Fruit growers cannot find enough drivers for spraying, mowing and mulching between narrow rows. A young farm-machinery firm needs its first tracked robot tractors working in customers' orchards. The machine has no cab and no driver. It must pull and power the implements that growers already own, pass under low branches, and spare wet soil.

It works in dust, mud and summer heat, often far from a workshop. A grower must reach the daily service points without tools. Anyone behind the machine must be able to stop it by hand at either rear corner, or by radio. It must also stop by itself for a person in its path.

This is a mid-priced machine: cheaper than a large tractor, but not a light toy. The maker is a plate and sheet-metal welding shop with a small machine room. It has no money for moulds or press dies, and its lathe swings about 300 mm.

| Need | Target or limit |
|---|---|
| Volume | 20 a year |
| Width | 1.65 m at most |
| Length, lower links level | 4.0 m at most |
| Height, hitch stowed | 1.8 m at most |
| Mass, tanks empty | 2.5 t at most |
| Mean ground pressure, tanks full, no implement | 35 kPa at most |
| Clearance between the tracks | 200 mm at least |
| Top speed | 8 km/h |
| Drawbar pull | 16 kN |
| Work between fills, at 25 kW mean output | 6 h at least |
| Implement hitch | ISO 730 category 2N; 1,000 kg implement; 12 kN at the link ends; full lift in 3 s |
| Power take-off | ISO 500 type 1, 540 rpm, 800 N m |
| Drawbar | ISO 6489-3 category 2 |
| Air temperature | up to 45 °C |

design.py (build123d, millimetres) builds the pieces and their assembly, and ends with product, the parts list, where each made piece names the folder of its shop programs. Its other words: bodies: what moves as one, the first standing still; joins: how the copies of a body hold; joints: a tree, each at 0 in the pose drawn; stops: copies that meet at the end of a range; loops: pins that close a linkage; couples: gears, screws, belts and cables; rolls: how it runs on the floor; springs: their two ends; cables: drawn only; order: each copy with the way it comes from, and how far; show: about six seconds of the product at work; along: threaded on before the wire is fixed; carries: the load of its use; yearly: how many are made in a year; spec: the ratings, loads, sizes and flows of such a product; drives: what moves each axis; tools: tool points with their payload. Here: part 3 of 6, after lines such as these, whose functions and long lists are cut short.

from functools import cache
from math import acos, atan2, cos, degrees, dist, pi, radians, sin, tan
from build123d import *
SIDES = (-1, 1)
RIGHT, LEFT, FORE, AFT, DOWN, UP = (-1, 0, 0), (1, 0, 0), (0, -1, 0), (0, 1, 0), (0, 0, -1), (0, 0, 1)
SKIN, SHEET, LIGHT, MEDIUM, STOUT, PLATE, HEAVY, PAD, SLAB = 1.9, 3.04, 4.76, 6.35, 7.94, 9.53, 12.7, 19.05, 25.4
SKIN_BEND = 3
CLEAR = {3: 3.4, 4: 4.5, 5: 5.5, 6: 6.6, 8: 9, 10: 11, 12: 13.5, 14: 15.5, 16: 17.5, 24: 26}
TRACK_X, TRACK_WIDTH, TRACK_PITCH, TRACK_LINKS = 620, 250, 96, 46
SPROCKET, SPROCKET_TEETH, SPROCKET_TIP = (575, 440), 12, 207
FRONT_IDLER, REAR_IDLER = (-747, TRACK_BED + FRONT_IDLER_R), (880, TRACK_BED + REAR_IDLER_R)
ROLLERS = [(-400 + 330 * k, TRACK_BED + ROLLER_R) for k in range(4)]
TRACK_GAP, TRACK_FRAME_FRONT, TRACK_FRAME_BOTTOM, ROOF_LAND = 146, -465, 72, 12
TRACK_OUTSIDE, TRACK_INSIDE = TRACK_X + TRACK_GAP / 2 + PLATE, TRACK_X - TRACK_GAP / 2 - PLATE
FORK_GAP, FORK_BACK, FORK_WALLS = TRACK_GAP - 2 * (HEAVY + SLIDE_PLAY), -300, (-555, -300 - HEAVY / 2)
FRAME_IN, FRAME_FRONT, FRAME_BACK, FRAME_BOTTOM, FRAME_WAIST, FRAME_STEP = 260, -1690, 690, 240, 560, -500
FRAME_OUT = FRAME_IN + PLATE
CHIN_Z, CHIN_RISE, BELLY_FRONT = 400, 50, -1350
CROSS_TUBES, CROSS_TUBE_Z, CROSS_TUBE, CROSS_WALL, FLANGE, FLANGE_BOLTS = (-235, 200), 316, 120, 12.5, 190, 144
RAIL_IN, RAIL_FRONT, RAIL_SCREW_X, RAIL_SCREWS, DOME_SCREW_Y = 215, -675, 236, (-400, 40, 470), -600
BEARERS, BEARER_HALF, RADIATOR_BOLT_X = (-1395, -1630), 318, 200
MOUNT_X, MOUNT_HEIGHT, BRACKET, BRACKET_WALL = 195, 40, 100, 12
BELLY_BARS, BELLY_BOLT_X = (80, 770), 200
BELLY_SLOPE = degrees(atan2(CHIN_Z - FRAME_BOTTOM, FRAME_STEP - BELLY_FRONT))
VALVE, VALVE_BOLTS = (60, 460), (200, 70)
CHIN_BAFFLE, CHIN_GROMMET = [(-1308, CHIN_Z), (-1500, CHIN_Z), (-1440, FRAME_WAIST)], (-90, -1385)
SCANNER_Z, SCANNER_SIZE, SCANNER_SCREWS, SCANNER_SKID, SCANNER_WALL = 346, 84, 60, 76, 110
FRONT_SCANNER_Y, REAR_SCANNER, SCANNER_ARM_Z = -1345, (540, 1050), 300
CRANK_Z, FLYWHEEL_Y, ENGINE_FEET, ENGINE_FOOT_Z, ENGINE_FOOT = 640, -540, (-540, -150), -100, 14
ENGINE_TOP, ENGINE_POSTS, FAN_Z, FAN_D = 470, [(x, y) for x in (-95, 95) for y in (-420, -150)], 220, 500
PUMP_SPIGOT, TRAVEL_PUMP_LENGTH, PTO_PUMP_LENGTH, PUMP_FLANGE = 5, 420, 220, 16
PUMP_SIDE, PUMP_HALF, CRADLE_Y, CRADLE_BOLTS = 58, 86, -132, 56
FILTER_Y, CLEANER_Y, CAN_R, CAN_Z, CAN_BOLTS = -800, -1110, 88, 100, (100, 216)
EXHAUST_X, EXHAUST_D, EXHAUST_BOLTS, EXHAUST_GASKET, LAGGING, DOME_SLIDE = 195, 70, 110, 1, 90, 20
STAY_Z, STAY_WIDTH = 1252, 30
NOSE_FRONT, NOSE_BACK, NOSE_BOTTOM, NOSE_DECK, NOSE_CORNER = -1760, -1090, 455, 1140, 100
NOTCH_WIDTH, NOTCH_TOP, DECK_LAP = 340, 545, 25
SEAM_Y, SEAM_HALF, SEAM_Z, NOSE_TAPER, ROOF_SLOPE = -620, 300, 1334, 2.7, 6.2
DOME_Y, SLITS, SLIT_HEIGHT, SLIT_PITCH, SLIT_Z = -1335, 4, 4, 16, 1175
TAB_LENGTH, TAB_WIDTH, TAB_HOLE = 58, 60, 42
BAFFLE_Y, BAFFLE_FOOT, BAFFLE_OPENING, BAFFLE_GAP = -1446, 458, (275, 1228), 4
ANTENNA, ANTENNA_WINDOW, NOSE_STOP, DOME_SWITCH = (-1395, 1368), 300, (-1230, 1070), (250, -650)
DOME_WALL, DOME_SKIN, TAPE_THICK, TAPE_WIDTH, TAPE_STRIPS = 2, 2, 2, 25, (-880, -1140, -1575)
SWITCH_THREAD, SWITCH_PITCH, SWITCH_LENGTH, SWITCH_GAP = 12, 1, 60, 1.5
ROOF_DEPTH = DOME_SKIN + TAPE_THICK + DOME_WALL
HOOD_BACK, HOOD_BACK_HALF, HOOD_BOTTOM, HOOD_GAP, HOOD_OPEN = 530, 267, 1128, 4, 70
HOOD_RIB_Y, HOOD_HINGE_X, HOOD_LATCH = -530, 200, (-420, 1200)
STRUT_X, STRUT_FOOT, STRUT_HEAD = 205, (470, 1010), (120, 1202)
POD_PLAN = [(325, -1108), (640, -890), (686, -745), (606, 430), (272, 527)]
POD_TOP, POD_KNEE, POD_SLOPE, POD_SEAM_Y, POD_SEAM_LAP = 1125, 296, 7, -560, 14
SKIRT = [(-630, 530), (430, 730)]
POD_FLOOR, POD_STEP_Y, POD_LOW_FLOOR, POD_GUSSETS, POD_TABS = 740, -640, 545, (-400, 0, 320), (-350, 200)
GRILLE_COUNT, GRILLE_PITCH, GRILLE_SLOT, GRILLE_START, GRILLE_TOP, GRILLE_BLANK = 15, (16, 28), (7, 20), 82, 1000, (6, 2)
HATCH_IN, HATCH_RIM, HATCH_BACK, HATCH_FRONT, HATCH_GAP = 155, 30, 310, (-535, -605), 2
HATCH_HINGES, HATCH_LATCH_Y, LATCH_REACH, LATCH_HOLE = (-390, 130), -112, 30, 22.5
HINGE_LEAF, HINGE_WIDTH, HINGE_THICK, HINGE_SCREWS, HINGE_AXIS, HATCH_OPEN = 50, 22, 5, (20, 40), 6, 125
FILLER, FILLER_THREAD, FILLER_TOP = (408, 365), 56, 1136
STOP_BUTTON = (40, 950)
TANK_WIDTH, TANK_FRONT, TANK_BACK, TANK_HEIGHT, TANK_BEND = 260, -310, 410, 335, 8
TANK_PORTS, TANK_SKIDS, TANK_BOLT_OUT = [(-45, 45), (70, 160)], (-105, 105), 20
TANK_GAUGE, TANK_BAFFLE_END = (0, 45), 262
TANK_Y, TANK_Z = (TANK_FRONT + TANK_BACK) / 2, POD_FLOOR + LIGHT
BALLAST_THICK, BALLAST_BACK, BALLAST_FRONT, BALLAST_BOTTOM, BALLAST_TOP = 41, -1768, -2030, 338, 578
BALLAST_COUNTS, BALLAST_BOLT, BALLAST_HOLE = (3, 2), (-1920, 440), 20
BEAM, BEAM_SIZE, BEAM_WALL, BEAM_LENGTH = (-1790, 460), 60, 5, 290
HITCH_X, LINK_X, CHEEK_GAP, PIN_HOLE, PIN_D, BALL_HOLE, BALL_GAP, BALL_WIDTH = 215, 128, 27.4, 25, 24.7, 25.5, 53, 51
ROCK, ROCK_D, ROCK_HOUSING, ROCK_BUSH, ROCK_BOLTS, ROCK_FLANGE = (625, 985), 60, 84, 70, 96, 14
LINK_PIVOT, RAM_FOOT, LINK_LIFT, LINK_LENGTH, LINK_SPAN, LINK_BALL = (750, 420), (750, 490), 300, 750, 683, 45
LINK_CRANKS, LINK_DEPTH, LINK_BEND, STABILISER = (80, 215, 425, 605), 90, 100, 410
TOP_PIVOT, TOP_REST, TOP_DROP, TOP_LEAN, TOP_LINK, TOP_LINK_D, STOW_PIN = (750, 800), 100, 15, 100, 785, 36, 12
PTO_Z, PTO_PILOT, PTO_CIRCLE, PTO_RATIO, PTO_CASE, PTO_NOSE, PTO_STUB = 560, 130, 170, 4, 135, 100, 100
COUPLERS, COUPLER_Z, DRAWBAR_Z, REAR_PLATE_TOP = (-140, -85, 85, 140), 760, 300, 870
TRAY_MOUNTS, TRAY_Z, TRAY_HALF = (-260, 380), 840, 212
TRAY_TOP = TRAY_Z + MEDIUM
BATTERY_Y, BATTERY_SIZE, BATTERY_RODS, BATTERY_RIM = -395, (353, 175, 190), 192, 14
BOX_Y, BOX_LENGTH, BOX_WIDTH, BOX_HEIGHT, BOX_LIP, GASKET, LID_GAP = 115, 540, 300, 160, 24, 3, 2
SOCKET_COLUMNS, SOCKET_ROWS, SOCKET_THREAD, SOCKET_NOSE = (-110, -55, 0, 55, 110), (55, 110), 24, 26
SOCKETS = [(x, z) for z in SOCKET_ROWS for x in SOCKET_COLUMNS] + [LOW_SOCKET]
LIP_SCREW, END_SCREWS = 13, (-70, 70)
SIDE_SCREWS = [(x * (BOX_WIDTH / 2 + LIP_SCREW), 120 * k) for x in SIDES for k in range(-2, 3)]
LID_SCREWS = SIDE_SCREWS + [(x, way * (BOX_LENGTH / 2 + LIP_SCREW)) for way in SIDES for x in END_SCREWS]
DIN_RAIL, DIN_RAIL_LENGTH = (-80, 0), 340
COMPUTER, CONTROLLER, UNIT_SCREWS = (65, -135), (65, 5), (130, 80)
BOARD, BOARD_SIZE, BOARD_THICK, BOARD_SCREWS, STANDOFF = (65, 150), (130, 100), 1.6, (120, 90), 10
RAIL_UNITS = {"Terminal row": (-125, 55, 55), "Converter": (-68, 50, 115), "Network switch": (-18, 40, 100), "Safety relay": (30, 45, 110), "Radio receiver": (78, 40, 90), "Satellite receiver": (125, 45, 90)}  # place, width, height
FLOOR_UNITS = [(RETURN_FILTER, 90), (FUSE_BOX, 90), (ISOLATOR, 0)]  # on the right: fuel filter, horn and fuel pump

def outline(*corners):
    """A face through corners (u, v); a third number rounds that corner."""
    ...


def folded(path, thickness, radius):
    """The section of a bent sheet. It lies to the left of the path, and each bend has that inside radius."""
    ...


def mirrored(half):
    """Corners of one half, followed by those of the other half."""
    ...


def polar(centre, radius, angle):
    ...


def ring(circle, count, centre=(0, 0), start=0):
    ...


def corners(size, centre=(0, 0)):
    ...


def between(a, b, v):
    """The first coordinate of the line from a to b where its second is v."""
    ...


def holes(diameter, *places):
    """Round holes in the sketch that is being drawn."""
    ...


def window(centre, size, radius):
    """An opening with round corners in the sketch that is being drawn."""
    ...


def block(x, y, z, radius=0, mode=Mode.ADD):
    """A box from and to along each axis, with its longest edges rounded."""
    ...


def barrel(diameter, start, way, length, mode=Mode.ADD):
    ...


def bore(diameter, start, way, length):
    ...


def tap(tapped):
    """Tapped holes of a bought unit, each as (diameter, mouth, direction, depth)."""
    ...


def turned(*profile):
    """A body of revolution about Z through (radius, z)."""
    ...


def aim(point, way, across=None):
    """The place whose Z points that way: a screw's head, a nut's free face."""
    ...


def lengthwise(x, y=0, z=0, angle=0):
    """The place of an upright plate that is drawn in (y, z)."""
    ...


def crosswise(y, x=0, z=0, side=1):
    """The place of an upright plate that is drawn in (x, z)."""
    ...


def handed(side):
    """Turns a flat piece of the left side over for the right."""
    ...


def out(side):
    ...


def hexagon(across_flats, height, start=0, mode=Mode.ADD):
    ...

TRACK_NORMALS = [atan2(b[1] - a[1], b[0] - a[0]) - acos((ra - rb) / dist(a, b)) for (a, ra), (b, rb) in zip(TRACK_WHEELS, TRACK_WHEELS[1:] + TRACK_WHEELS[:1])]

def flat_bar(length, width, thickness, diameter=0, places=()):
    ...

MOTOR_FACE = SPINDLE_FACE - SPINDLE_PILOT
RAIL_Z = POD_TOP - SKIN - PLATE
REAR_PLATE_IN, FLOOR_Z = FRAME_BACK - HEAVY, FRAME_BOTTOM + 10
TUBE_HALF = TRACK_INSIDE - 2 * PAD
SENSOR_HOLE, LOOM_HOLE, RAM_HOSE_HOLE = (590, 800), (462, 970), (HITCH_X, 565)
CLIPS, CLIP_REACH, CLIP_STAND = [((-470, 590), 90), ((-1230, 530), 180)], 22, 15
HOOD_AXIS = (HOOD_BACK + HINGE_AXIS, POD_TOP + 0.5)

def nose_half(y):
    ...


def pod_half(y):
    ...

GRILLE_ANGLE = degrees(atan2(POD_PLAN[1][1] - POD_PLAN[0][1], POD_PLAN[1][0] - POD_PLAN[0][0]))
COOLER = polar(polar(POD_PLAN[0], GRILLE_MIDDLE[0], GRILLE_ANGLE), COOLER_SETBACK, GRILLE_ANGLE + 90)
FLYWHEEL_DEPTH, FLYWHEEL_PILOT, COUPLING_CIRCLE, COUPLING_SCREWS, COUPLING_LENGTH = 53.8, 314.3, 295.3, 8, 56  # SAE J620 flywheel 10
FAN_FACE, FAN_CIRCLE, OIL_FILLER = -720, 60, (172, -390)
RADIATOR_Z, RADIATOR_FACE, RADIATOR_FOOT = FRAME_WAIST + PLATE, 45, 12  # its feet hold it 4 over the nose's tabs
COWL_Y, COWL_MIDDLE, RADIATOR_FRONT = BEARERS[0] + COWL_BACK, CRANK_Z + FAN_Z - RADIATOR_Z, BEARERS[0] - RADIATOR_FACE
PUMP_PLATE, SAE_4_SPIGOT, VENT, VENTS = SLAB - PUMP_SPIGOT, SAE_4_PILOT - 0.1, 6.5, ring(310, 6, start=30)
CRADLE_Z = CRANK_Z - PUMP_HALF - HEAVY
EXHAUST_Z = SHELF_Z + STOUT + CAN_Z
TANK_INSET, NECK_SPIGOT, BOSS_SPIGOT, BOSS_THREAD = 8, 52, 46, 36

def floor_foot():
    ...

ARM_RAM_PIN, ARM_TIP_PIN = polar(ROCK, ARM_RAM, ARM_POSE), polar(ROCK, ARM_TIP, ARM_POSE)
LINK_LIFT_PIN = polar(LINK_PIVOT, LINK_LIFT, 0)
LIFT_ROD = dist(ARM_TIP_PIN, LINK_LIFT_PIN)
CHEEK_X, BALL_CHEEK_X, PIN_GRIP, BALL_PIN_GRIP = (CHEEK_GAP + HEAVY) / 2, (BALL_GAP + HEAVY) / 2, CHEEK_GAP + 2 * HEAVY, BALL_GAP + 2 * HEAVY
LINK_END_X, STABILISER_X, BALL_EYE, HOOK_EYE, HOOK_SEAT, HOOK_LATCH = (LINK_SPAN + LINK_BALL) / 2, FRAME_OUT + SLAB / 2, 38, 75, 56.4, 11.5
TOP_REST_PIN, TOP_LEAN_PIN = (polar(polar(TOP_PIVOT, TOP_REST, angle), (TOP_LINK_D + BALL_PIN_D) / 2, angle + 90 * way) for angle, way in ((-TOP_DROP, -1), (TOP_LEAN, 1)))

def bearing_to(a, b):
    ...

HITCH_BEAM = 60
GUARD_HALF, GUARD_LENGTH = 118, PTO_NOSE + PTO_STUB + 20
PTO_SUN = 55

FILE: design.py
@cache
def make_pto_shaft():
    """Planet carrier and ISO 500 type 1 stub: six splines, 34.9 across, with the groove for the yoke's lock."""
    end = PTO_NOSE + PTO_STUB
    with BuildPart() as part:
        turned((0, 10 - PTO_CASE + PTO_SUN + 0.2), (50, 10 - PTO_CASE + PTO_SUN + 0.2), (50, -30), (20, -30), (20, end - 84), (17.45, end - 78), (14.45, end - 70), (14.45, end), (0, end))
        with BuildSketch(Plane.XY.offset(end - 80)):
            with PolarLocations(9, 6):
                Rectangle(18, 8.6)
            Circle(17.45, mode=Mode.INTERSECT)
        extrude(amount=80)
        with Locations((0, 0, end - 38)):
            Torus(21.5, 6.8, mode=Mode.SUBTRACT)
    return part.part


@cache
def make_coupler():
    with BuildPart() as part:
        hexagon(32, 12)
        barrel(38, (0, 0, 16), UP, 40)
        barrel(30, (0, 0, 0), UP, 20)
        barrel(24, (0, 0, 0), DOWN, 36)
        bore(20.5, (0, 0, 30), UP, 26)
    return part.part


# ---- Bodywork, drawn in place


def roof_z(y):
    return SEAM_Z - (y - SEAM_Y) * tan(radians(ROOF_SLOPE))


ROOF = Pos(0, SEAM_Y, SEAM_Z) * Rot(-ROOF_SLOPE, 0, 0)
DOME_R = nose_half(DOME_Y) * cos(radians(NOSE_TAPER))
NOSE_TAIL, NOSE_TAIL_TOP = -940, 520
NOSE_STOPS = [aim((side * nose_half(NOSE_STOP[0]), *NOSE_STOP), (side * cos(radians(NOSE_TAPER)), sin(radians(NOSE_TAPER)), 0)) for side in SIDES]


@cache
def make_nose_wrap():
    """The lower tier: front and both sides in one, with rolled corners and the notch for the ballast carrier."""
    path = [(-nose_half(NOSE_TAIL), NOSE_TAIL), (-nose_half(NOSE_FRONT), NOSE_FRONT), (nose_half(NOSE_FRONT), NOSE_FRONT), (nose_half(NOSE_TAIL), NOSE_TAIL)]
    side_view = outline((NOSE_FRONT - 1, NOSE_BOTTOM), (NOSE_BACK - 60, NOSE_BOTTOM, 200), (NOSE_TAIL - 2, NOSE_TAIL_TOP - 18), (NOSE_TAIL - 2, NOSE_TAIL_TOP), (NOSE_BACK, NOSE_TAIL_TOP, 8), (NOSE_BACK, NOSE_DECK - SKIN), (NOSE_FRONT - 1, NOSE_DECK - SKIN))
    with BuildPart() as part:
        extrude(folded(path, SKIN, NOSE_CORNER - SKIN), NOSE_DECK)
        extrude(Plane.YZ * side_view, 2 * SEAM_HALF, both=True, mode=Mode.INTERSECT)
        extrude(Plane.XZ.offset(-NOSE_FRONT) * outline(*mirrored([(NOTCH_WIDTH / 2, NOSE_BOTTOM - 1), (NOTCH_WIDTH / 2, NOTCH_TOP, 45)])), 10, both=True, mode=Mode.SUBTRACT)
        with Locations(*NOSE_STOPS):
            Cylinder(LATCH_HOLE / 2, 10, mode=Mode.SUBTRACT)
    return part.part


def dome_plan(inset, back, stretch=1):
    """The upper tier from above: a round front, and sides that run on from the lower tier's."""
    radius, half = DOME_R - inset, nose_half(back) - inset / cos(radians(NOSE_TAPER))
    spots = [(half, back), *[polar((0, DOME_Y), radius, angle) for angle in (NOSE_TAPER, -90, 180 - NOSE_TAPER)], (-half, back)]
    spots = [(x, SEAM_Y + (y - SEAM_Y) * stretch) for x, y in spots]
    with BuildSketch() as plan:
        with BuildLine():
            ThreePointArc(*spots[1:4])
            Polyline(spots[3], spots[4], spots[0], spots[1])
        make_face()
    return plan.sketch


@cache
def make_nose_deck():
    with BuildPart() as part:
        with BuildSketch():
            add(outline(*mirrored([(nose_half(NOSE_BACK), NOSE_BACK), (nose_half(NOSE_FRONT), NOSE_FRONT, NOSE_CORNER)])))
            add(dome_plan(DECK_LAP, SEAM_Y), mode=Mode.SUBTRACT)
        extrude(amount=SKIN / 2, both=True)
    return part.part


@cache
def make_dome_wrap():
    """The wall of the upper tier, which lifts off for the engine's daily service. The slits round its foot vent the radiator in front, and feed the air cleaner at the sides."""
    sweep_angle, bridge, spans = 165, 1.5, 5
    with BuildPart() as part:
        with BuildSketch(Plane.XY.offset(POD_TOP - 15)):
            add(dome_plan(0, SEAM_Y))
            add(dome_plan(DOME_WALL, SEAM_Y + 1), mode=Mode.SUBTRACT)
        extrude(amount=400)
        split(bisect_by=Plane(ROOF).offset(-ROOF_DEPTH), keep=Keep.BOTTOM)
        block((-400, 400), (NOSE_FRONT, NOSE_BACK + 2), (NOSE_BOTTOM, NOSE_DECK), mode=Mode.SUBTRACT)
        for row in range(SLITS):
            low = SLIT_Z + row * SLIT_PITCH
            slit = Solid.make_cylinder(DOME_R + 5, SLIT_HEIGHT, Plane((0, 0, low)), angle=sweep_angle / spans - bridge)
            add([Pos(0, DOME_Y) * Rot(0, 0, -90 + (bridge - sweep_angle) / 2 + k * sweep_angle / spans) * slit for k in range(spans)], mode=Mode.SUBTRACT)
        front, back, top = FILTER_Y - LAGGING / 2 - DOME_SLIDE - 8, FILTER_Y + LAGGING / 2 + 8, EXHAUST_Z + LAGGING / 2 + 8
        extrude(Plane.YZ * outline((front, POD_TOP - 20), (back, POD_TOP - 20), (back, top, 50), (front, top, 50)), DOME_R, mode=Mode.SUBTRACT)  # for the exhaust
    return part.part


ROOF_STRETCH = 1 / cos(radians(ROOF_SLOPE))


@cache
def make_dome_top():
    with BuildPart() as part:
        with BuildSketch():
            add(dome_plan(0, SEAM_Y, ROOF_STRETCH))
            holes(ANTENNA_WINDOW, (0, SEAM_Y + (ANTENNA[0] - SEAM_Y) * ROOF_STRETCH))  # over the antenna
        extrude(amount=DOME_WALL / 2, both=True, dir=UP)
    return part.part


@cache
def make_dome_skin():
    """White, UV-capped polycarbonate over the aluminium roof: the antenna sees the sky through it, and no branch catches on it."""
    with BuildPart() as part:
        extrude(dome_plan(0, SEAM_Y, ROOF_STRETCH), DOME_SKIN / 2, both=True, dir=UP)
    return part.part


@cache
def make_dome_tape():
    """Strips round the rim and across. They seal the roof, and give as the skin grows in the sun."""
    with BuildPart() as part:
        with BuildSketch() as panes:
            add(dome_plan(TAPE_WIDTH, SEAM_Y - TAPE_WIDTH, ROOF_STRETCH))
            with Locations(*[(0, y) for y in TAPE_STRIPS]):
                Rectangle(2 * DOME_R, TAPE_WIDTH, mode=Mode.SUBTRACT)
        extrude(dome_plan(0, SEAM_Y, ROOF_STRETCH), TAPE_THICK / 2, both=True, dir=UP)
        extrude(panes.sketch, TAPE_THICK, both=True, dir=UP, mode=Mode.SUBTRACT)
    return part.part


@cache
def make_antenna_bracket():
    """On the dome's baffle. It ends in front of the chaff screen."""
    y, z = ANTENNA
    with BuildPart() as part:
        extrude(Plane.YZ * folded([(y + 38, z), (RADIATOR_FRONT, z), (RADIATOR_FRONT, z - 75)], SHEET, TANK_BEND), 40, both=True)
        bore(LATCH_HOLE, (0, y, z), DOWN, SHEET)
    return part.part


@cache
def make_dome_hook():
    """Slides under the deck's lap in front; two knobs under the hood hold the dome's rear."""
    wall, lap, under = DOME_Y - DOME_R + DOME_WALL, DOME_Y - DOME_R + DECK_LAP, NOSE_DECK - SKIN - 0.3
    with BuildPart() as part:
        extrude(outline((wall, NOSE_DECK + 2), (lap + 2, NOSE_DECK + 2), (lap + 2, under), (lap - 8, under), (lap - 14, under - 3), (lap - 14, under - 14, 5), (lap + 22, under - 14, 10),
                        (lap + 22, SLIT_Z - 15, 10), (wall, SLIT_Z - 4)), LIGHT / 2, both=True)
    return part.part


@cache
def make_star_knob():
    with BuildPart() as part:
        turned((0, -16), (4, -16), (4, 0), (9, 0), (9, 13), (20, 15), (20, 24, 3), (0, 25))
        with PolarLocations(23, 6):
            Cylinder(7, 60, mode=Mode.SUBTRACT)
    return part.part


@cache
def make_nose_baffle():
    """One stands at each side of the radiator's face, so that hot air cannot circle back to the fan. Its notch passes the front bearer."""
    wall, inside, top = nose_half(BAFFLE_Y + SKIN / 2) - SKIN / cos(radians(NOSE_TAPER)), BAFFLE_OPENING[0], NOSE_DECK - SKIN
    over, under, leg = RADIATOR_Z + BAFFLE_GAP, FRAME_WAIST - BAFFLE_GAP, FRAME_OUT + BAFFLE_GAP
    notch = [(inside, over, 5), (BEARER_HALF + BAFFLE_GAP, over, 3), (BEARER_HALF + BAFFLE_GAP, under, 3), (leg, under, 5), (leg, BAFFLE_FOOT, 10)]
    with BuildPart() as part:
        extrude(outline((inside, top), *notch, (wall, BAFFLE_FOOT), (wall, top)), SKIN / 2, both=True)
    return part.part


@cache
def make_dome_baffle():
    """Does the same under the dome, from the radiator's top tank. It dips in front of the antenna."""
    half = ((DOME_R - DOME_WALL) ** 2 - (DOME_Y + DOME_SLIDE - RADIATOR_FRONT + SHEET) ** 2) ** 0.5 - BAFFLE_GAP
    (inside, lintel), foot, top, dip = BAFFLE_OPENING, NOSE_DECK + BAFFLE_GAP, roof_z(RADIATOR_FRONT) - ROOF_DEPTH - BAFFLE_GAP, ANTENNA[1] + 18
    with BuildPart() as part:
        with BuildSketch():
            add(outline(*mirrored([(inside, lintel, 10), (inside, foot, 5), (half, foot, 5), (half, top, 10), (ANTENNA_WINDOW / 2, top, 20), (60, dip, 20)])))
            holes(CLEAR[8], *mirrored([(RADIATOR_BOLT_X, STAY_Z)]))
        extrude(amount=SHEET / 2, both=True)
    return part.part


@cache
def make_skin_tab():
    """A tapped foot that is welded to the inside of a skin along x = 0."""
    with BuildPart() as part:
        with BuildSketch():
            add(outline((0, -TAB_WIDTH / 2), (0, TAB_WIDTH / 2), (-TAB_LENGTH, TAB_WIDTH / 2, 10), (-TAB_LENGTH, -TAB_WIDTH / 2, 10)))
            holes(8, (-TAB_HOLE, 0))
        extrude(amount=STOUT / 2, both=True)
    return part.part


DOME_TAB_HOLE = (nose_half(DOME_SCREW_Y) - RAIL_SCREW_X) * cos(radians(NOSE_TAPER)) - DOME_WALL
SWITCH_TARGET, TARGET_D = (12, -50), 16  # from the knob's stud


@cache
def make_dome_tab():
    with BuildPart() as part:
        with BuildSketch():
            add(outline((0, -70), (0, -22), (-35, 14, 10), (-DOME_TAB_HOLE - 18, 14, 8), (-DOME_TAB_HOLE - 18, -70, 10)))
            holes(CLEAR[10], (-DOME_TAB_HOLE, 0))
            holes(TARGET_D, (SWITCH_TARGET[0] - DOME_TAB_HOLE, SWITCH_TARGET[1]))  # for the switch's target, on the right
        extrude(amount=LIGHT / 2, both=True)
    return part.part


@cache
def make_switch_target():
    """A steel plug, as the dome's switch hardly senses aluminium. Its head keeps it from staying behind on the rail when the dome lifts off."""
    stem, head = TARGET_D / 2 + 0.01, TARGET_D / 2 + 3
    with BuildPart() as part:
        turned((0, 0), (stem, 0), (stem, LIGHT), (head, LIGHT), (head, LIGHT + 3), (0, LIGHT + 3))
    return part.part


def hood_half(y):
    return between((SEAM_HALF, SEAM_Y), (HOOD_BACK_HALF, HOOD_BACK), y)


HOOD_TAPER = degrees(atan2(SEAM_HALF - HOOD_BACK_HALF, HOOD_BACK - SEAM_Y))


def hood_body(inset):
    with BuildPart() as part:
        extrude(Plane.XY.offset(HOOD_BOTTOM - inset) * outline(*mirrored([(hood_half(y) - inset, y) for y in (SEAM_Y - 20, HOOD_BACK + 20)])), 300, dir=UP)
        split(bisect_by=Plane(ROOF).offset(-inset), keep=Keep.BOTTOM)
        fillet(part.faces().sort_by(Axis.Z)[-1].edges().sort_by(SortBy.LENGTH)[-2:], SKIN_BEND + SKIN - inset)
    return part.part


HOOD_LATCH_AT = aim((hood_half(HOOD_LATCH[0]), *HOOD_LATCH), (*polar((0, 0), 1, HOOD_TAPER), 0), (*polar((0, 0), 1, HOOD_TAPER - 90), 0))


@cache
def make_hood():
    with BuildPart() as part:
        add(hood_body(0))
        add(hood_body(SKIN), mode=Mode.SUBTRACT)
        block((-400, 400), (SEAM_Y + HOOD_GAP, HOOD_BACK), (POD_TOP, SEAM_Z + 10), mode=Mode.INTERSECT)
        with Locations(HOOD_LATCH_AT):
            Cylinder(LATCH_HOLE / 2, 10, mode=Mode.SUBTRACT)
    return part.part


def under_roof(y):
    return roof_z(y) - SKIN / cos(radians(ROOF_SLOPE))


@cache
def make_hood_end():
    half = hood_half(HOOD_BACK) - SKIN
    with BuildPart() as part:
        with BuildSketch():
            add(outline(*mirrored([(half, HOOD_BOTTOM), (half, under_roof(HOOD_BACK), SKIN_BEND + 1)])))
            holes(5, *[(side * HOOD_HINGE_X, HOOD_AXIS[1] + far) for side in SIDES for far in HINGE_SCREWS])
        extrude(amount=LIGHT / 2, both=True)
    return part.part


BUFFER_X, BUFFER_HEIGHT = 262, 6


@cache
def make_hood_rib():
    """Braces the front of the hood, and stands on the two buffers."""
    half, top, foot = hood_half(HOOD_RIB_Y + LIGHT / 2) - SKIN, under_roof(HOOD_RIB_Y + LIGHT / 2), POD_TOP + BUFFER_HEIGHT
    with BuildPart() as part:
        extrude(outline((half, top, SKIN_BEND + 1), (-half, top, SKIN_BEND + 1), (-half, foot), (45 - half, foot), (45 - half, top - 45, 25), (half - 45, top - 45, 25), (half - 45, foot), (half, foot)), LIGHT / 2, both=True)
    return part.part


@cache
def make_hood_stringer():
    """Runs from rib to rear wall, with the eye for a gas strut."""
    front, back, (y, z) = HOOD_RIB_Y + LIGHT / 2, HOOD_BACK - LIGHT, STRUT_HEAD
    with BuildPart() as part:
        with BuildSketch():
            add(outline((front, under_roof(front)), (front, under_roof(front) - 35), (y - 110, under_roof(y - 110) - 35, 40), (y, z - 24, 30), (y + 150, under_roof(y + 150) - 40, 40), (back, under_roof(back) - 40), (back, under_roof(back))))
            holes(8.3, STRUT_HEAD)
        extrude(amount=LIGHT / 2, both=True)
    return part.part


KEEPER_DEPTH, KEEPER_PAST, HOOD_CAM_REACH = 9, 3, 31


@cache
def make_hood_keeper():
    """A finger on the left pod, just past dead centre under the latch, so that lifting the hood draws the cam shut. Drawn from the hood's outer face inward."""
    cam = HOOD_LATCH[1] - POD_TOP - HOOD_CAM_REACH + 0.6
    with BuildPart() as part:
        extrude(outline((-26, 0), (-26, cam), (-KEEPER_DEPTH, cam), (-KEEPER_DEPTH, cam + 10, 4), (-46, cam + 10, 8), (-58, 0)), LIGHT / 2, both=True)
    return part.part


def on_pod(x, y):
    """From the plan to the sloping face of a pod."""
    return (x - POD_KNEE) / cos(radians(POD_SLOPE)), y


def pod_place(side, u=0, y=0, height=0):
    return Pos(side * POD_KNEE, 0, POD_TOP) * Rot(0, side * POD_SLOPE, 0) * Pos(side * u, y, height)


FACET_ANGLE = bearing_to(POD_PLAN[1], POD_PLAN[2])
SEAM_HIGH, SEAM_LOW, SEAM_INNER = polar(POD_PLAN[2], -POD_SEAM_LAP, FACET_ANGLE), polar(POD_PLAN[1], POD_SEAM_LAP, FACET_ANGLE), (SEAM_HALF + 2, POD_SEAM_Y)
STOP_WAY = bearing_to(POD_PLAN[3], POD_PLAN[4])
STOP_AT, STOP_OUT = (*polar(POD_PLAN[3], STOP_BUTTON[0], STOP_WAY), STOP_BUTTON[1]), (*polar((0, 0), 1, STOP_WAY - 90), 0)


def pod_wall(keep):
    """The wall all round a pod, on one side of the slanting seam between side panel and shoulder."""
    high, low = Vector(*SEAM_HIGH, POD_TOP - 50), Vector(*SEAM_LOW, SKIRT[0][1])
    seam = Plane(high, z_dir=(high - low).cross(Vector(*polar((0, 0), 1, FACET_ANGLE - 90))))
    with BuildPart() as part:
        extrude(folded(POD_PLAN, SKIN, SKIN_BEND), POD_TOP + 10)
        split(bisect_by=Plane(pod_place(1, height=-SKIN)), keep=Keep.BOTTOM)
        split(bisect_by=Plane.XY.offset(POD_TOP - SKIN - 0.1), keep=Keep.BOTTOM)
        extrude(Plane.YZ * outline((NOSE_FRONT, -1), (NOSE_FRONT, SKIRT[0][1]), SKIRT[0], (SKIRT[1][0] - 20, SKIRT[1][1]), (FRAME_BACK, SKIRT[1][1]), (FRAME_BACK, -1)), 2 * TRACK_X, both=True, mode=Mode.SUBTRACT)
        split(bisect_by=seam, keep=keep)
    return part.part


@cache
def make_left_pod_side():
    with BuildPart() as part:
        add(pod_wall(Keep.TOP))
        with Locations(aim(STOP_AT, STOP_OUT)):
            Cylinder(LATCH_HOLE / 2, 10, mode=Mode.SUBTRACT)
    return part.part


@cache
def make_right_pod_side():
    return mirror(make_left_pod_side(), Plane.YZ)


@cache
def make_left_shoulder():
    """The oil cooler breathes through its grille. The lower inner corner has no slots."""
    with BuildPart() as part:
        add(pod_wall(Keep.BOTTOM))
        with BuildSketch(Plane((*POD_PLAN[0], 0), x_dir=(*polar((0, 0), 1, GRILLE_ANGLE), 0), z_dir=(*polar((0, 0), 1, GRILLE_ANGLE - 90), 0))):
            with Locations(*[(GRILLE_START + column * GRILLE_PITCH[0], GRILLE_TOP - row * GRILLE_PITCH[1]) for column in range(GRILLE_COUNT) for row in range(GRILLE_COUNT)
                             if column >= GRILLE_BLANK[0] or row < GRILLE_COUNT - GRILLE_BLANK[1]]):
                SlotOverall(GRILLE_SLOT[1], GRILLE_SLOT[0], rotation=90)
        extrude(amount=5, both=True, mode=Mode.SUBTRACT)
    return part.part


@cache
def make_right_shoulder():
    return mirror(make_left_shoulder(), Plane.YZ)


@cache
def make_shoulder_top():
    with BuildPart() as part:
        extrude(outline(*[on_pod(*p) for p in (POD_PLAN[0], POD_PLAN[1], SEAM_HIGH, SEAM_INNER, (SEAM_INNER[0], SEAM_Y))]), SKIN / 2, both=True)
    return part.part

def hatch_edge(y):
    return on_pod(pod_half(y), y)[0] - HATCH_RIM


def hatch_outline(grow):
    inner, outer = HATCH_FRONT
    return outline((HATCH_IN - grow, HATCH_BACK + grow, 8 + grow), (HATCH_IN - grow, inner - 1.4 * grow, 8 + grow), (hatch_edge(outer) + grow, outer - 1.4 * grow, 8 + grow), (hatch_edge(HATCH_BACK) + grow, HATCH_BACK + grow, 8 + grow))


CLINCH_HOLE = 6.4
HATCH_LATCH = (hatch_edge(HATCH_LATCH_Y) - LATCH_REACH, HATCH_LATCH_Y)


@cache
def make_left_pod_top():
    """Its inner strip lies level on the frame's rail, under the hood; the rest falls outward."""
    edge = TRACK_OUTSIDE
    with BuildPart() as part:
        extrude(Plane.XZ * folded([(edge, POD_TOP - (edge - POD_KNEE) * tan(radians(POD_SLOPE))), (POD_KNEE, POD_TOP), (RAIL_IN, POD_TOP)], SKIN, SKIN_BEND), -NOSE_BACK, both=True)
        extrude(outline((RAIL_IN, POD_SEAM_Y), SEAM_INNER, SEAM_HIGH, POD_PLAN[2], (*POD_PLAN[3], SKIN_BEND + SKIN), POD_PLAN[4], (RAIL_IN, POD_PLAN[4][1])), SEAM_Z, mode=Mode.INTERSECT)
        with BuildSketch(Plane(pod_place(1))):
            add(hatch_outline(HATCH_GAP / 2))
            with Locations((on_pod(*FILLER)[0], FILLER[1])):
                Circle(35)
            with Locations(*[(HATCH_IN - far, y) for y in HATCH_HINGES for far in HINGE_SCREWS]):
                Circle(CLINCH_HOLE / 2)
        extrude(amount=5, both=True, mode=Mode.SUBTRACT)
        for y in RAIL_SCREWS:
            bore(CLEAR[8] + 1, (RAIL_SCREW_X, y, POD_TOP), DOWN, SKIN)
    return part.part


@cache
def make_right_pod_top():
    return mirror(make_left_pod_top(), Plane.YZ)


@cache
def make_hatch():
    with BuildPart() as part:
        with BuildSketch():
            add(hatch_outline(-HATCH_GAP / 2))
            holes(CLINCH_HOLE, *[(HATCH_IN + far, y) for y in HATCH_HINGES for far in HINGE_SCREWS])
            holes(LATCH_HOLE, HATCH_LATCH)
        extrude(amount=SKIN / 2, both=True)
    return part.part


@cache
def make_hatch_ledge():
    """The hatch rests on it, and the latch's cam turns under it."""
    return flat_bar(28, 240, LIGHT)


def hinge_leaf(way):
    block(sorted((way * (HINGE_AXIS + 0.5), way * HINGE_LEAF)), (-HINGE_WIDTH / 2, HINGE_WIDTH / 2), (0, HINGE_THICK))
    for far in HINGE_SCREWS:
        bore(CLEAR[5], (way * far, 0, 0), UP, HINGE_THICK)
        add(Solid.make_cone(2.5, 5.6, 3.1, Plane((way * far, 0, HINGE_THICK - 3.1))), mode=Mode.SUBTRACT)


@cache
def make_hinge_fixed_leaf():
    """With the pin, the outer knuckles, and the nose that stops the other leaf."""
    stop = [polar(polar((0, HINGE_AXIS), HINGE_THICK - HINGE_AXIS, HATCH_OPEN + 90), reach, HATCH_OPEN) for reach in (7.5, 10.5)]
    with BuildPart() as part:
        hinge_leaf(-1)
        for y in (-HINGE_WIDTH / 2, 5.1):
            barrel(2 * HINGE_AXIS - 1, (0, y, HINGE_AXIS), AFT, HINGE_WIDTH / 2 - 5.1)
            block((-8, 0), (y, y + HINGE_WIDTH / 2 - 5.1), (0.5, HINGE_THICK))
        barrel(5, (0, -6, HINGE_AXIS), AFT, 12)
        extrude(Plane.XZ * outline(*stop, (-13, 4), (-7, 4)), HINGE_WIDTH / 2, both=True)
    return part.part


@cache
def make_hinge_moving_leaf():
    with BuildPart() as part:
        hinge_leaf(1)
        barrel(2 * HINGE_AXIS - 1, (0, -5, HINGE_AXIS), AFT, 10)
        block((0, 8), (-5, 5), (0.5, HINGE_THICK))
        bore(5.1, (0, -6, HINGE_AXIS), AFT, 12)
    return part.part


LATCH_BARREL, LATCH_PEG, CAM_THICK, CAM_SQUARE = 18, 15, 3, 7
LATCH_TAPS = [(5, (0, 0, -LATCH_BARREL - CAM_THICK), UP, 15)]


def sector(radius, start, end, low, height, mode=Mode.ADD):
    add(Solid.make_cylinder(radius, height, Plane((0, 0, low)), angle=end - start).rotate(Axis.Z, start), mode=mode)


@cache
def make_latch_housing():
    with BuildPart() as part:
        turned((6, -LATCH_BARREL), (11, -LATCH_BARREL), (11, 0), (16, 0), (15, 5), (9, 5), (9, 2), (6, 2))
        sector(9, -LATCH_PEG, 90 + LATCH_PEG, -LATCH_BARREL, 3, Mode.SUBTRACT)
    return part.part


@cache
def make_latch_knob():
    with BuildPart() as part:
        turned((0, -LATCH_BARREL - 0.2), (5.95, -LATCH_BARREL - 0.2), (5.95, 2.05), (8.8, 2.05), (8.8, 6), (0, 6))
        block((-17, 17), (-4, 4), (5.5, 17), 2)
        sector(8.8, -LATCH_PEG, LATCH_PEG, -LATCH_BARREL, 2.8)
        block((-CAM_SQUARE / 2, CAM_SQUARE / 2), (-CAM_SQUARE / 2, CAM_SQUARE / 2), (-LATCH_BARREL - CAM_THICK, -LATCH_BARREL))
        tap(LATCH_TAPS)
    return part.part


@cache
def make_latch_cam():
    low = -LATCH_BARREL - 0.2 - CAM_THICK
    with BuildPart() as part:
        block((-9, LATCH_REACH + 12), (-8, 8), (low, low + CAM_THICK))
        block((LATCH_REACH - 8, LATCH_REACH + 12), (-8, 8), (low, -SKIN - LIGHT))
        with Locations((0, 0, low + CAM_THICK / 2)):
            Box(CAM_SQUARE + 0.1, CAM_SQUARE + 0.1, CAM_THICK, mode=Mode.SUBTRACT)
    return part.part


@cache
def make_hood_cam():
    """A hook whose toe reaches under the keeper. Y points down."""
    toe = HOOD_CAM_REACH
    with BuildPart() as part:
        with BuildSketch():
            add(outline((10, -10, 8), (10, 10, 8), (-10, 12, 2), (-10, toe, 2), (4, toe), (10, toe + 2), (10, toe + 9, 3), (-22, toe + 9, 10), (-22, -10, 12)))
            Rectangle(CAM_SQUARE + 0.2, CAM_SQUARE + 0.2, mode=Mode.SUBTRACT)
        extrude(amount=SHEET / 2, both=True)
    return part.part


STRUT_SHUT = dist(STRUT_FOOT, STRUT_HEAD)
STRUT_OPEN = dist(STRUT_FOOT, polar(HOOD_AXIS, dist(HOOD_AXIS, STRUT_HEAD), bearing_to(HOOD_AXIS, STRUT_HEAD) - HOOD_OPEN))
STRUT_TUBE, STRUT_EYE = 235, 19


def strut_eye():
    barrel(18, (-STRUT_EYE / 2, 0, 0), LEFT, STRUT_EYE)
    bore(8.2, (-STRUT_EYE / 2, 0, 0), LEFT, STRUT_EYE)


@cache
def make_strut_tube():
    """From its eye down Z."""
    with BuildPart() as part:
        barrel(18, (0, 0, -6), DOWN, STRUT_TUBE - 6)
        strut_eye()
        bore(15, (0, 0, 10 - STRUT_TUBE), UP, STRUT_OPEN - STRUT_SHUT + 16)
        bore(8.1, (0, 0, -STRUT_TUBE), UP, 10)
    return part.part


@cache
def make_strut_rod():
    piston = STRUT_OPEN - STRUT_TUBE + 10
    with BuildPart() as part:
        barrel(8, (0, 0, 6), UP, piston)
        barrel(14.9, (0, 0, piston), UP, 10)
        strut_eye()
    return part.part


STRUT_GRIP = RAIL_IN + LIGHT - STRUT_X + STRUT_EYE / 2 + 0.2


@cache
def make_strut_pin():
    with BuildPart() as part:
        turned((0, 3), (7, 3), (7, 0), (4, 0), (4, -STRUT_GRIP), (3, -STRUT_GRIP), (3, -STRUT_GRIP - 0.75), (4, -STRUT_GRIP - 0.75), (4, -STRUT_GRIP - 3), (0, -STRUT_GRIP - 3))
    return part.part


@cache
def make_e_clip():
    with BuildPart() as part:
        with BuildSketch():
            Circle(6.15)
            holes(6, (0, 0))
            Rectangle(7, 5.3, align=(Align.MIN, Align.CENTER), mode=Mode.SUBTRACT)
        extrude(amount=0.7)
    return part.part


@cache
def make_buffer():
    with BuildPart() as part:
        barrel(20, (0, 0, 0), DOWN, BUFFER_HEIGHT)
    return part.part


# ---- Electrics. The control box is drawn from the middle of its underside

DIN_SCREWS = [(DIN_RAIL[0], DIN_RAIL[1] + way * (DIN_RAIL_LENGTH / 2 - 8)) for way in SIDES]
BOX_SCREWS = DIN_SCREWS + corners(UNIT_SCREWS, COMPUTER) + corners(UNIT_SCREWS, CONTROLLER)
STANDOFFS = corners(BOARD_SCREWS, BOARD)
BOX_TOP, TRAY_WINDOW = BOX_HEIGHT + SKIN, (0, -241)


@cache
def make_tray():
    front, back = BATTERY_Y - BATTERY_SIZE[1] / 2 - BATTERY_RIM - 8, TRAY_MOUNTS[1] + 40
    with BuildPart() as part:
        with BuildSketch():
            add(outline(*mirrored([(TRAY_HALF, front, 15), (TRAY_HALF, back, 15)])))
            holes(CLEAR[12], *[(side * MOUNT_X, y) for side in SIDES for y in TRAY_MOUNTS])
            holes(CLEAR[6] + 0.4, *mirrored([(BATTERY_RODS, BATTERY_Y)]))
            holes(5, *[(x, BOX_Y + y) for x, y in BOX_SCREWS])
            window(TRAY_WINDOW, (280, 84), 20)
        extrude(amount=MEDIUM / 2, both=True)
    return part.part


BATTERY_POSTS = mirrored([(135, 60)])


@cache
def make_battery():
    length, width, height = BATTERY_SIZE
    with BuildPart() as part:
        block((-length / 2, length / 2), (-width / 2, width / 2), (0, height))
        for x, y in BATTERY_POSTS:
            block((x - 42, x + 42), (y - 30, y + 30), (height - 22, height), mode=Mode.SUBTRACT)
            barrel(18, (x, y, height - 22), UP, 20)
    return part.part


@cache
def make_battery_seat():
    """A frame on the tray that keeps the battery from sliding."""
    with BuildPart() as part:
        with BuildSketch():
            RectangleRounded(2 * BATTERY_RODS + 24, BATTERY_SIZE[1] + 2 * BATTERY_RIM, 10)
            window((0, 0), (BATTERY_SIZE[0] + 2, BATTERY_SIZE[1] + 2), 2)
            holes(CLEAR[6] + 0.4, *mirrored([(BATTERY_RODS, 0)]))
        extrude(amount=MEDIUM / 2, both=True)
    return part.part


@cache
def make_battery_clamp():
    return flat_bar(2 * BATTERY_RODS + 24, 30, MEDIUM, CLEAR[6] + 0.4, mirrored([(BATTERY_RODS, 0)]))


@cache
def make_isolator():
    with BuildPart() as part:
        floor_foot()
        block((-36, 36), (-36, 36), (0, 55), 8)
        barrel(52, (0, 0, 55), UP, 12)
        block((-28, 28), (-6, 6), (65, 85), 3)
    return part.part


@cache
def make_fuse_box():
    with BuildPart() as part:
        floor_foot()
        block((-48, 48), (-50, 50), (0, 70), 8)
    return part.part


@cache
def make_box_tub():
    half = BOX_WIDTH / 2
    with BuildPart() as part:
        extrude(Plane.XZ * folded(mirrored([(-half - BOX_LIP, BOX_HEIGHT), (-half, BOX_HEIGHT), (-half, 0)]), SKIN, SKIN_BEND), BOX_LENGTH / 2 + BOX_LIP, both=True)
        for diameter, places, height in ((CLEAR[5], BOX_SCREWS, 0), (4.2, STANDOFFS, 0), (CLINCH_HOLE, SIDE_SCREWS, BOX_HEIGHT)):
            for p in places:
                bore(diameter, (*p, height), UP, SKIN)
    return part.part


@cache
def make_box_end():
    """The wall with the sockets; its lip points to +Y."""
    half = BOX_WIDTH / 2 - SKIN
    with BuildPart() as part:
        extrude(Plane.YZ * folded([(0, SKIN), (0, BOX_HEIGHT), (BOX_LIP, BOX_HEIGHT)], SKIN, SKIN_BEND), half, both=True)
        extrude(Plane.XZ * outline(*mirrored([(half, SKIN, SKIN_BEND + 0.5), (half, BOX_TOP + 1)])), 2 * BOX_LIP, both=True, mode=Mode.INTERSECT)
        for x, z in SOCKETS:
            bore(SOCKET_THREAD + 0.5, (x, 0, z), FORE, SKIN)
        for x in END_SCREWS:
            bore(CLINCH_HOLE, (x, LIP_SCREW, BOX_HEIGHT), UP, SKIN)
    return part.part


def lid_plate(thickness, opening):
    with BuildPart() as part:
        with BuildSketch():
            RectangleRounded(BOX_WIDTH + 2 * BOX_LIP, BOX_LENGTH + 2 * BOX_LIP, 5)
            holes(10.2 if opening else CLEAR[5], *LID_SCREWS)
            if opening:
                window((0, 0), (BOX_WIDTH + 4, BOX_LENGTH + 4), 5)
        extrude(amount=thickness / 2, both=True)
    return part.part


@cache
def make_box_lid():
    return lid_plate(SKIN, opening=False)


@cache
def make_lid_gasket():
    """Closed-cell foam, drawn free; the lid squeezes it by a third, down to the spacers in its holes."""
    return lid_plate(GASKET, opening=True)


@cache
def make_socket():
    with BuildPart() as part:
        hexagon(30, 4)
        barrel(26, (0, 0, 0), UP, SOCKET_NOSE)
        barrel(SOCKET_THREAD, (0, 0, 0), DOWN, 12)
    return part.part


@cache
def make_din_rail():
    """TS 35 x 7.5."""
    with BuildPart() as part:
        extrude(Plane.XZ * outline(*mirrored([(13.5, 0), (13.5, 6.5), (17.5, 6.5), (17.5, 7.5), (12.5, 7.5), (12.5, 1)])), DIN_RAIL_LENGTH / 2, both=True)
        for _, y in DIN_SCREWS:
            bore(CLEAR[5], (0, y - DIN_RAIL[1], 0), UP, 1)
    return part.part


@cache
def make_rail_unit(name):
    _, width, top = RAIL_UNITS[name]
    with BuildPart() as part:
        extrude(Plane.XZ * outline(*mirrored([(17.5, 7.5), (17.5, 6.5), (16.9, 6.5), (17.5, 3), (19.5, 3), (19.5, 12), (48, 12), (48, top - 20), (30, top - 20), (30, top)])), width / 2, both=True)
    return part.part


def cased_unit(height, fins):
    with BuildPart() as part:
        with BuildSketch():
            RectangleRounded(UNIT_SCREWS[0] + 14, UNIT_SCREWS[1] + 30, 4)
            holes(CLEAR[5], *corners(UNIT_SCREWS))
        extrude(amount=3)
        block((-54, 54), (-55, 55), (0, height))
        for k in range(fins):
            block((-50 + 12 * k, -46 + 12 * k), (-55, 55), (height, height + 12))
    return part.part


@cache
def make_computer():
    return cased_unit(60, 9)


@cache
def make_controller():
    return cased_unit(42, 0)


@cache
def make_driver_board():
    with BuildPart() as part:
        with BuildSketch():
            RectangleRounded(*BOARD_SIZE, 3)
            holes(3.2, *corners(BOARD_SCREWS))
        extrude(amount=BOARD_THICK)
    return part.part


def panel_unit(*profile):
    """A part with an M22 barrel that goes through a skin."""
    with BuildPart() as part:
        turned(*profile)
    return part.part


@cache
def make_stop_button():
    return panel_unit((0, -32), (11, -32), (11, 0), (15, 0), (15, 12), (9, 12), (9, 20), (20, 20), (20, 30, 6), (0, 33))


@cache
def make_dome_switch():
    """It looks up at the steel target in the dome's tab, so the engine neither starts nor runs with the dome off its fan and belts."""
    with BuildPart() as part:
        barrel(SWITCH_THREAD, (0, 0, 0), DOWN, SWITCH_LENGTH)
    return part.part


@cache
def make_antenna():
    return panel_unit((0, -14), (11, -14), (11, 0), (38, 0), (38, 16), (26, 38, 14), (0, 40))


SCANNER_TAPS = [(6, (*p, 0), UP, 16) for p in ring(SCANNER_SCREWS, 2)]


@cache
def make_scanner():
    """Its back lies on z = 0, and its window hangs under it, along -Y."""
    half = SCANNER_SIZE / 2
    with BuildPart() as part:
        block((-half, half), (-26, 26), (0, SCANNER_SIZE), 8)
        add(Solid.make_cone(half - 3, half - 9, 40, Plane((0, -24, half), z_dir=FORE)))
        tap(SCANNER_TAPS)
    return part.part


# ---- Where each copy stands. Copies of the right side come first


def spots(place, points, height=0, flip=False):
    """Places at points of a face, with Z up from it, or down."""
    return [place * Pos(*p, height) * Rot(180 * flip, 0, 0) for p in points]


def pinned(x, point, head):
    """The place of a hitch pin through a joint whose middle is at x, with its head to that side."""
    return aim((x + head * PIN_GRIP / 2, *point), out(head), AFT)


def pointing(x, start, end):
    """The place at start whose Z points at end, and whose X lies across the tractor."""
    return aim((x, *start), (0, end[0] - start[0], end[1] - start[1]), LEFT)


WHEELS = [(side * TRACK_X, centre, FORK_GAP if centre == FRONT_IDLER else TRACK_GAP) for side in SIDES for centre in (*ROLLERS, REAR_IDLER, FRONT_IDLER)]
DRIVES = [aim((side * TRACK_X, *SPROCKET), out(side), (0, side, 0)) for side in SIDES]
HUBS = [lengthwise(side * TRACK_X, *SPROCKET, degrees(TRACK_NORMALS[-1])) * Rot(180 * (side < 0), 0, 0) for side in SIDES]
PTO = aim((0, REAR_PLATE_IN, PTO_Z), AFT, RIGHT)
MOTORS = [DRIVES[0] * Pos(0, 0, MOTOR_FACE), DRIVES[1] * Pos(0, 0, MOTOR_FACE), PTO * Pos(0, 0, -PTO_CASE)]
ENGINE = Pos(0, FLYWHEEL_Y, CRANK_Z)
FLYWHEEL = aim((0, FLYWHEEL_Y, CRANK_Z), FORE, LEFT)
COUPLING = FLYWHEEL * Pos(0, 0, FLYWHEEL_DEPTH) * Rot(0, 180, 0)
TRAVEL_PUMP = FLYWHEEL * Pos(0, 0, -PUMP_PLATE)
PTO_PUMP = TRAVEL_PUMP * Pos(0, 0, -TRAVEL_PUMP_LENGTH) * Rot(0, 0, 90)
GEAR_PUMP = PTO_PUMP * Pos(0, 0, -PTO_PUMP_LENGTH) * Rot(0, 0, 90)
EXHAUST = aim((EXHAUST_X + EXHAUST_GASKET, FILTER_Y, EXHAUST_Z), LEFT, UP)
FAN = aim((0, FLYWHEEL_Y + FAN_FACE, CRANK_Z + FAN_Z), FORE, LEFT)
FAN_GUARDS = [aim((0, COWL_Y, CRANK_Z + FAN_Z), AFT, out(side)) for side in SIDES]
BELLY = Pos(0, BELLY_FRONT, CHIN_Z) * Rot(-BELLY_SLOPE, 0, 0)
WALL_UNITS = [aim((side * FRAME_IN, *VALVE), out(-side), AFT) for side in SIDES]
COOLERS = [Pos(side * COOLER[0], COOLER[1], POD_LOW_FLOOR) * Rot(0, 0, side * GRILLE_ANGLE) for side in SIDES]
TANKS = [Pos(side * FILLER[0], 0, TANK_Z) for side in SIDES]
TANK_MOUTHS = [tank * aim((x, TANK_FRONT + TANK_INSET, z), FORE, RIGHT) for tank in TANKS for x, z in TANK_PORTS]
TANK_GAUGES = [tank * aim((TANK_GAUGE[0], TANK_BACK - TANK_INSET, TANK_GAUGE[1]), AFT, LEFT) for tank in TANKS]
TANK_DRAINS = [tank * aim((0, FILLER[1], 0), DOWN, LEFT) for tank in TANKS]
ROCK_ENDS = [aim((side * FRAME_OUT, *ROCK), out(side), (0, side, 0)) for side in SIDES]
LINKS = [aim((side * LINK_X, *LINK_PIVOT), (0, 0, -side), AFT) for side in SIDES]
HOOKS = [lengthwise(side * LINK_END_X, *polar(LINK_PIVOT, LINK_LENGTH, 0)) for side in SIDES]
LIFT_RODS = [pointing(side * HITCH_X, LINK_LIFT_PIN, ARM_TIP_PIN) for side in SIDES]
STABILISER_PIN = polar(LINK_PIVOT, STABILISER, 0)
STABILISERS = [aim((side * STABILISER_X, *LINK_PIVOT), FORE, LEFT) for side in SIDES]
STABILISER_ENDS = [aim((side * STABILISER_X, *STABILISER_PIN), AFT, UP) for side in SIDES]
LIFT_YOKES = [rod * Pos(0, 0, LIFT_ROD) for rod in LIFT_RODS]
HITCH_PINS = [pin for side in SIDES for pin in (
    *[pinned(side * HITCH_X, point, side) for point in (RAM_FOOT, ARM_RAM_PIN, ARM_TIP_PIN)], pinned(side * HITCH_X, LINK_LIFT_PIN, -side),
    pinned(side * STABILISER_X, LINK_PIVOT, side), Pos(side * STABILISER_X, *STABILISER_PIN) * Pos(0, 0, PIN_GRIP / 2))]
BALL_PINS = ([aim((side * (LINK_X - BALL_PIN_GRIP / 2), *LINK_PIVOT), out(-side), AFT) for side in SIDES]
             + [aim((BALL_PIN_GRIP / 2, *point), LEFT, AFT) for point in (TOP_PIVOT, TOP_REST_PIN, TOP_LEAN_PIN)])
BALLAST_HALF = (sum(BALLAST_COUNTS) * BALLAST_THICK + PAD) / 2
WEB_X = BALLAST_COUNTS[0] * BALLAST_THICK + PAD / 2 - BALLAST_HALF
PODS = [[pod_place(side, u, y) * Rot(0, 0, 90 - 90 * side) for u, y in [(HATCH_IN, y) for y in HATCH_HINGES] + [HATCH_LATCH]] for side in SIDES]
HINGES = PODS[0][:2] + PODS[1][:2] + [aim((side * HOOD_HINGE_X, HOOD_BACK, HOOD_AXIS[1]), AFT, UP) for side in SIDES]
LATCHES = [PODS[0][2], PODS[1][2], HOOD_LATCH_AT]
HINGE_HOLES = [(way * far, 0) for way in SIDES for far in HINGE_SCREWS]
STRUT_PINS = [aim((side * (STRUT_X - STRUT_EYE / 2), *point), out(-side), AFT) for side in SIDES for point in (STRUT_FOOT, STRUT_HEAD)]
STOPS = [aim((side * STOP_AT[0], *STOP_AT[1:]), (side * STOP_OUT[0], *STOP_OUT[1:])) for side in SIDES] + NOSE_STOPS
BOX = Pos(0, BOX_Y, TRAY_TOP)
BOX_ENDS = [BOX * Rot(0, 0, 90 - 90 * way) * Pos(0, BOX_LENGTH / 2, 0) for way in SIDES]
SOCKET_PLACES = [end * aim((x, 0, z), AFT, LEFT) for end in BOX_ENDS for x, z in SOCKETS]
FLOOR_PLACES = [Pos(side * x, y, POD_FLOOR) * Rot(0, 0, angle) for side in SIDES for (x, y), angle in FLOOR_UNITS]
SCANNER_GUARDS = [Pos(0, FRONT_SCANNER_Y, SCANNER_Z)] + [Pos(side * REAR_SCANNER[0], REAR_SCANNER[1], SCANNER_Z) * Rot(0, 0, 180) for side in SIDES]
SCANNER_PLACES = [guard * crosswise(0) for guard in SCANNER_GUARDS]
CLIP_PLACES = [lengthwise(-FRAME_IN, *centre, angle) for centre, angle in CLIPS]


def on_wheels(depth):
    """On both faces of every wheel, so far from the plates that carry it, with Z outward."""
    return [aim((x + face * (gap / 2 - depth(gap)), *centre), out(face), AFT) for x, centre, gap in WHEELS for face in SIDES]


def on_floors(points, z):
    return [Pos(side * x, y, z) for side in SIDES for x, y in points]


at = {
    "Frame side": [lengthwise(side * (FRAME_IN + PLATE / 2)) for side in SIDES],
    "Frame floor": [Pos(0, (FRAME_STEP + REAR_PLATE_IN) / 2, FLOOR_Z + LIGHT / 2)],
    "Front plate": [crosswise(FRAME_FRONT + HEAVY / 2)],
    "Rear plate": [crosswise(FRAME_BACK - HEAVY / 2)],
    "Cross tube": [lengthwise(0, y, CROSS_TUBE_Z) for y in CROSS_TUBES],
    "Tube flange": [lengthwise(side * (TUBE_HALF + PAD / 2), y, CROSS_TUBE_Z) for side in SIDES for y in CROSS_TUBES],
    "Top rail": [Pos(0, 0, RAIL_Z + PLATE / 2) * handed(side) for side in SIDES],
    "Bulkhead": [Location()],
    "Mount bracket": [aim((side * FRAME_IN, y, z - MOUNT_HEIGHT), (0, -side, 0), out(-side)) for side in SIDES
                      for y, z in [(FLYWHEEL_Y + y, CRANK_Z + ENGINE_FOOT_Z) for y in ENGINE_FEET] + [(CRADLE_Y, CRADLE_Z)] + [(y, TRAY_Z) for y in TRAY_MOUNTS]],
    "Nose bearer": [Pos(0, y, FRAME_WAIST + PLATE / 2) for y in BEARERS],
    "Belly bar": spots(BELLY, [(0, y) for y in BELLY_BARS], HEAVY / 2),
    "Chin baffle": [Location()],
    "Scanner guard": SCANNER_GUARDS,
    "Right pod floor": [Location()],
    "Left pod floor": [Location()],
    "Pod gusset": [crosswise(y, side * FRAME_OUT, POD_FLOOR - MEDIUM, side) for side in SIDES for y in POD_GUSSETS],
    "Strut lug": [lengthwise(side * (RAIL_IN + LIGHT / 2), *STRUT_FOOT) for side in SIDES],
    "Ballast arm": [lengthwise(side * (BEAM_LENGTH / 2 - 18), BEAM[0] + BEAM_SIZE / 2, BEAM[1]) for side in SIDES],
    "Ballast beam": [lengthwise(0, *BEAM)],
    "Ballast web": [lengthwise(WEB_X)],
    "Hitch lug": [lengthwise(side * LINK_X + way * BALL_CHEEK_X) for side in SIDES for way in SIDES],
    "Cylinder lug": [lengthwise(side * HITCH_X + way * CHEEK_X) for side in SIDES for way in SIDES],
    "Stabiliser lug": [lengthwise(side * STABILISER_X) for side in SIDES],
    "Hitch beam": [Pos(0, REAR_PLATE_IN - HITCH_BEAM / 2, LINK_PIVOT[1])],
    "Top link lug": [lengthwise(side * BALL_CHEEK_X) for side in SIDES],
    "Drawbar": [Pos(0, FRAME_BACK, DRAWBAR_Z)],
    "PTO guard": [crosswise(FRAME_BACK + GUARD_LENGTH, z=PTO_Z)],
    "Loom grommet": [lengthwise(side * (FRAME_IN + PLATE / 2), *hole) for side, hole in ((-1, LOOM_HOLE), (1, LOOM_HOLE), (1, SENSOR_HOLE))],
    "Hose grommet": [crosswise(FRAME_BACK - HEAVY / 2, *hole) for hole in mirrored([RAM_HOSE_HOLE])],
    "Chin grommet": [Pos(*CHIN_GROMMET, CHIN_Z + LIGHT / 2)],
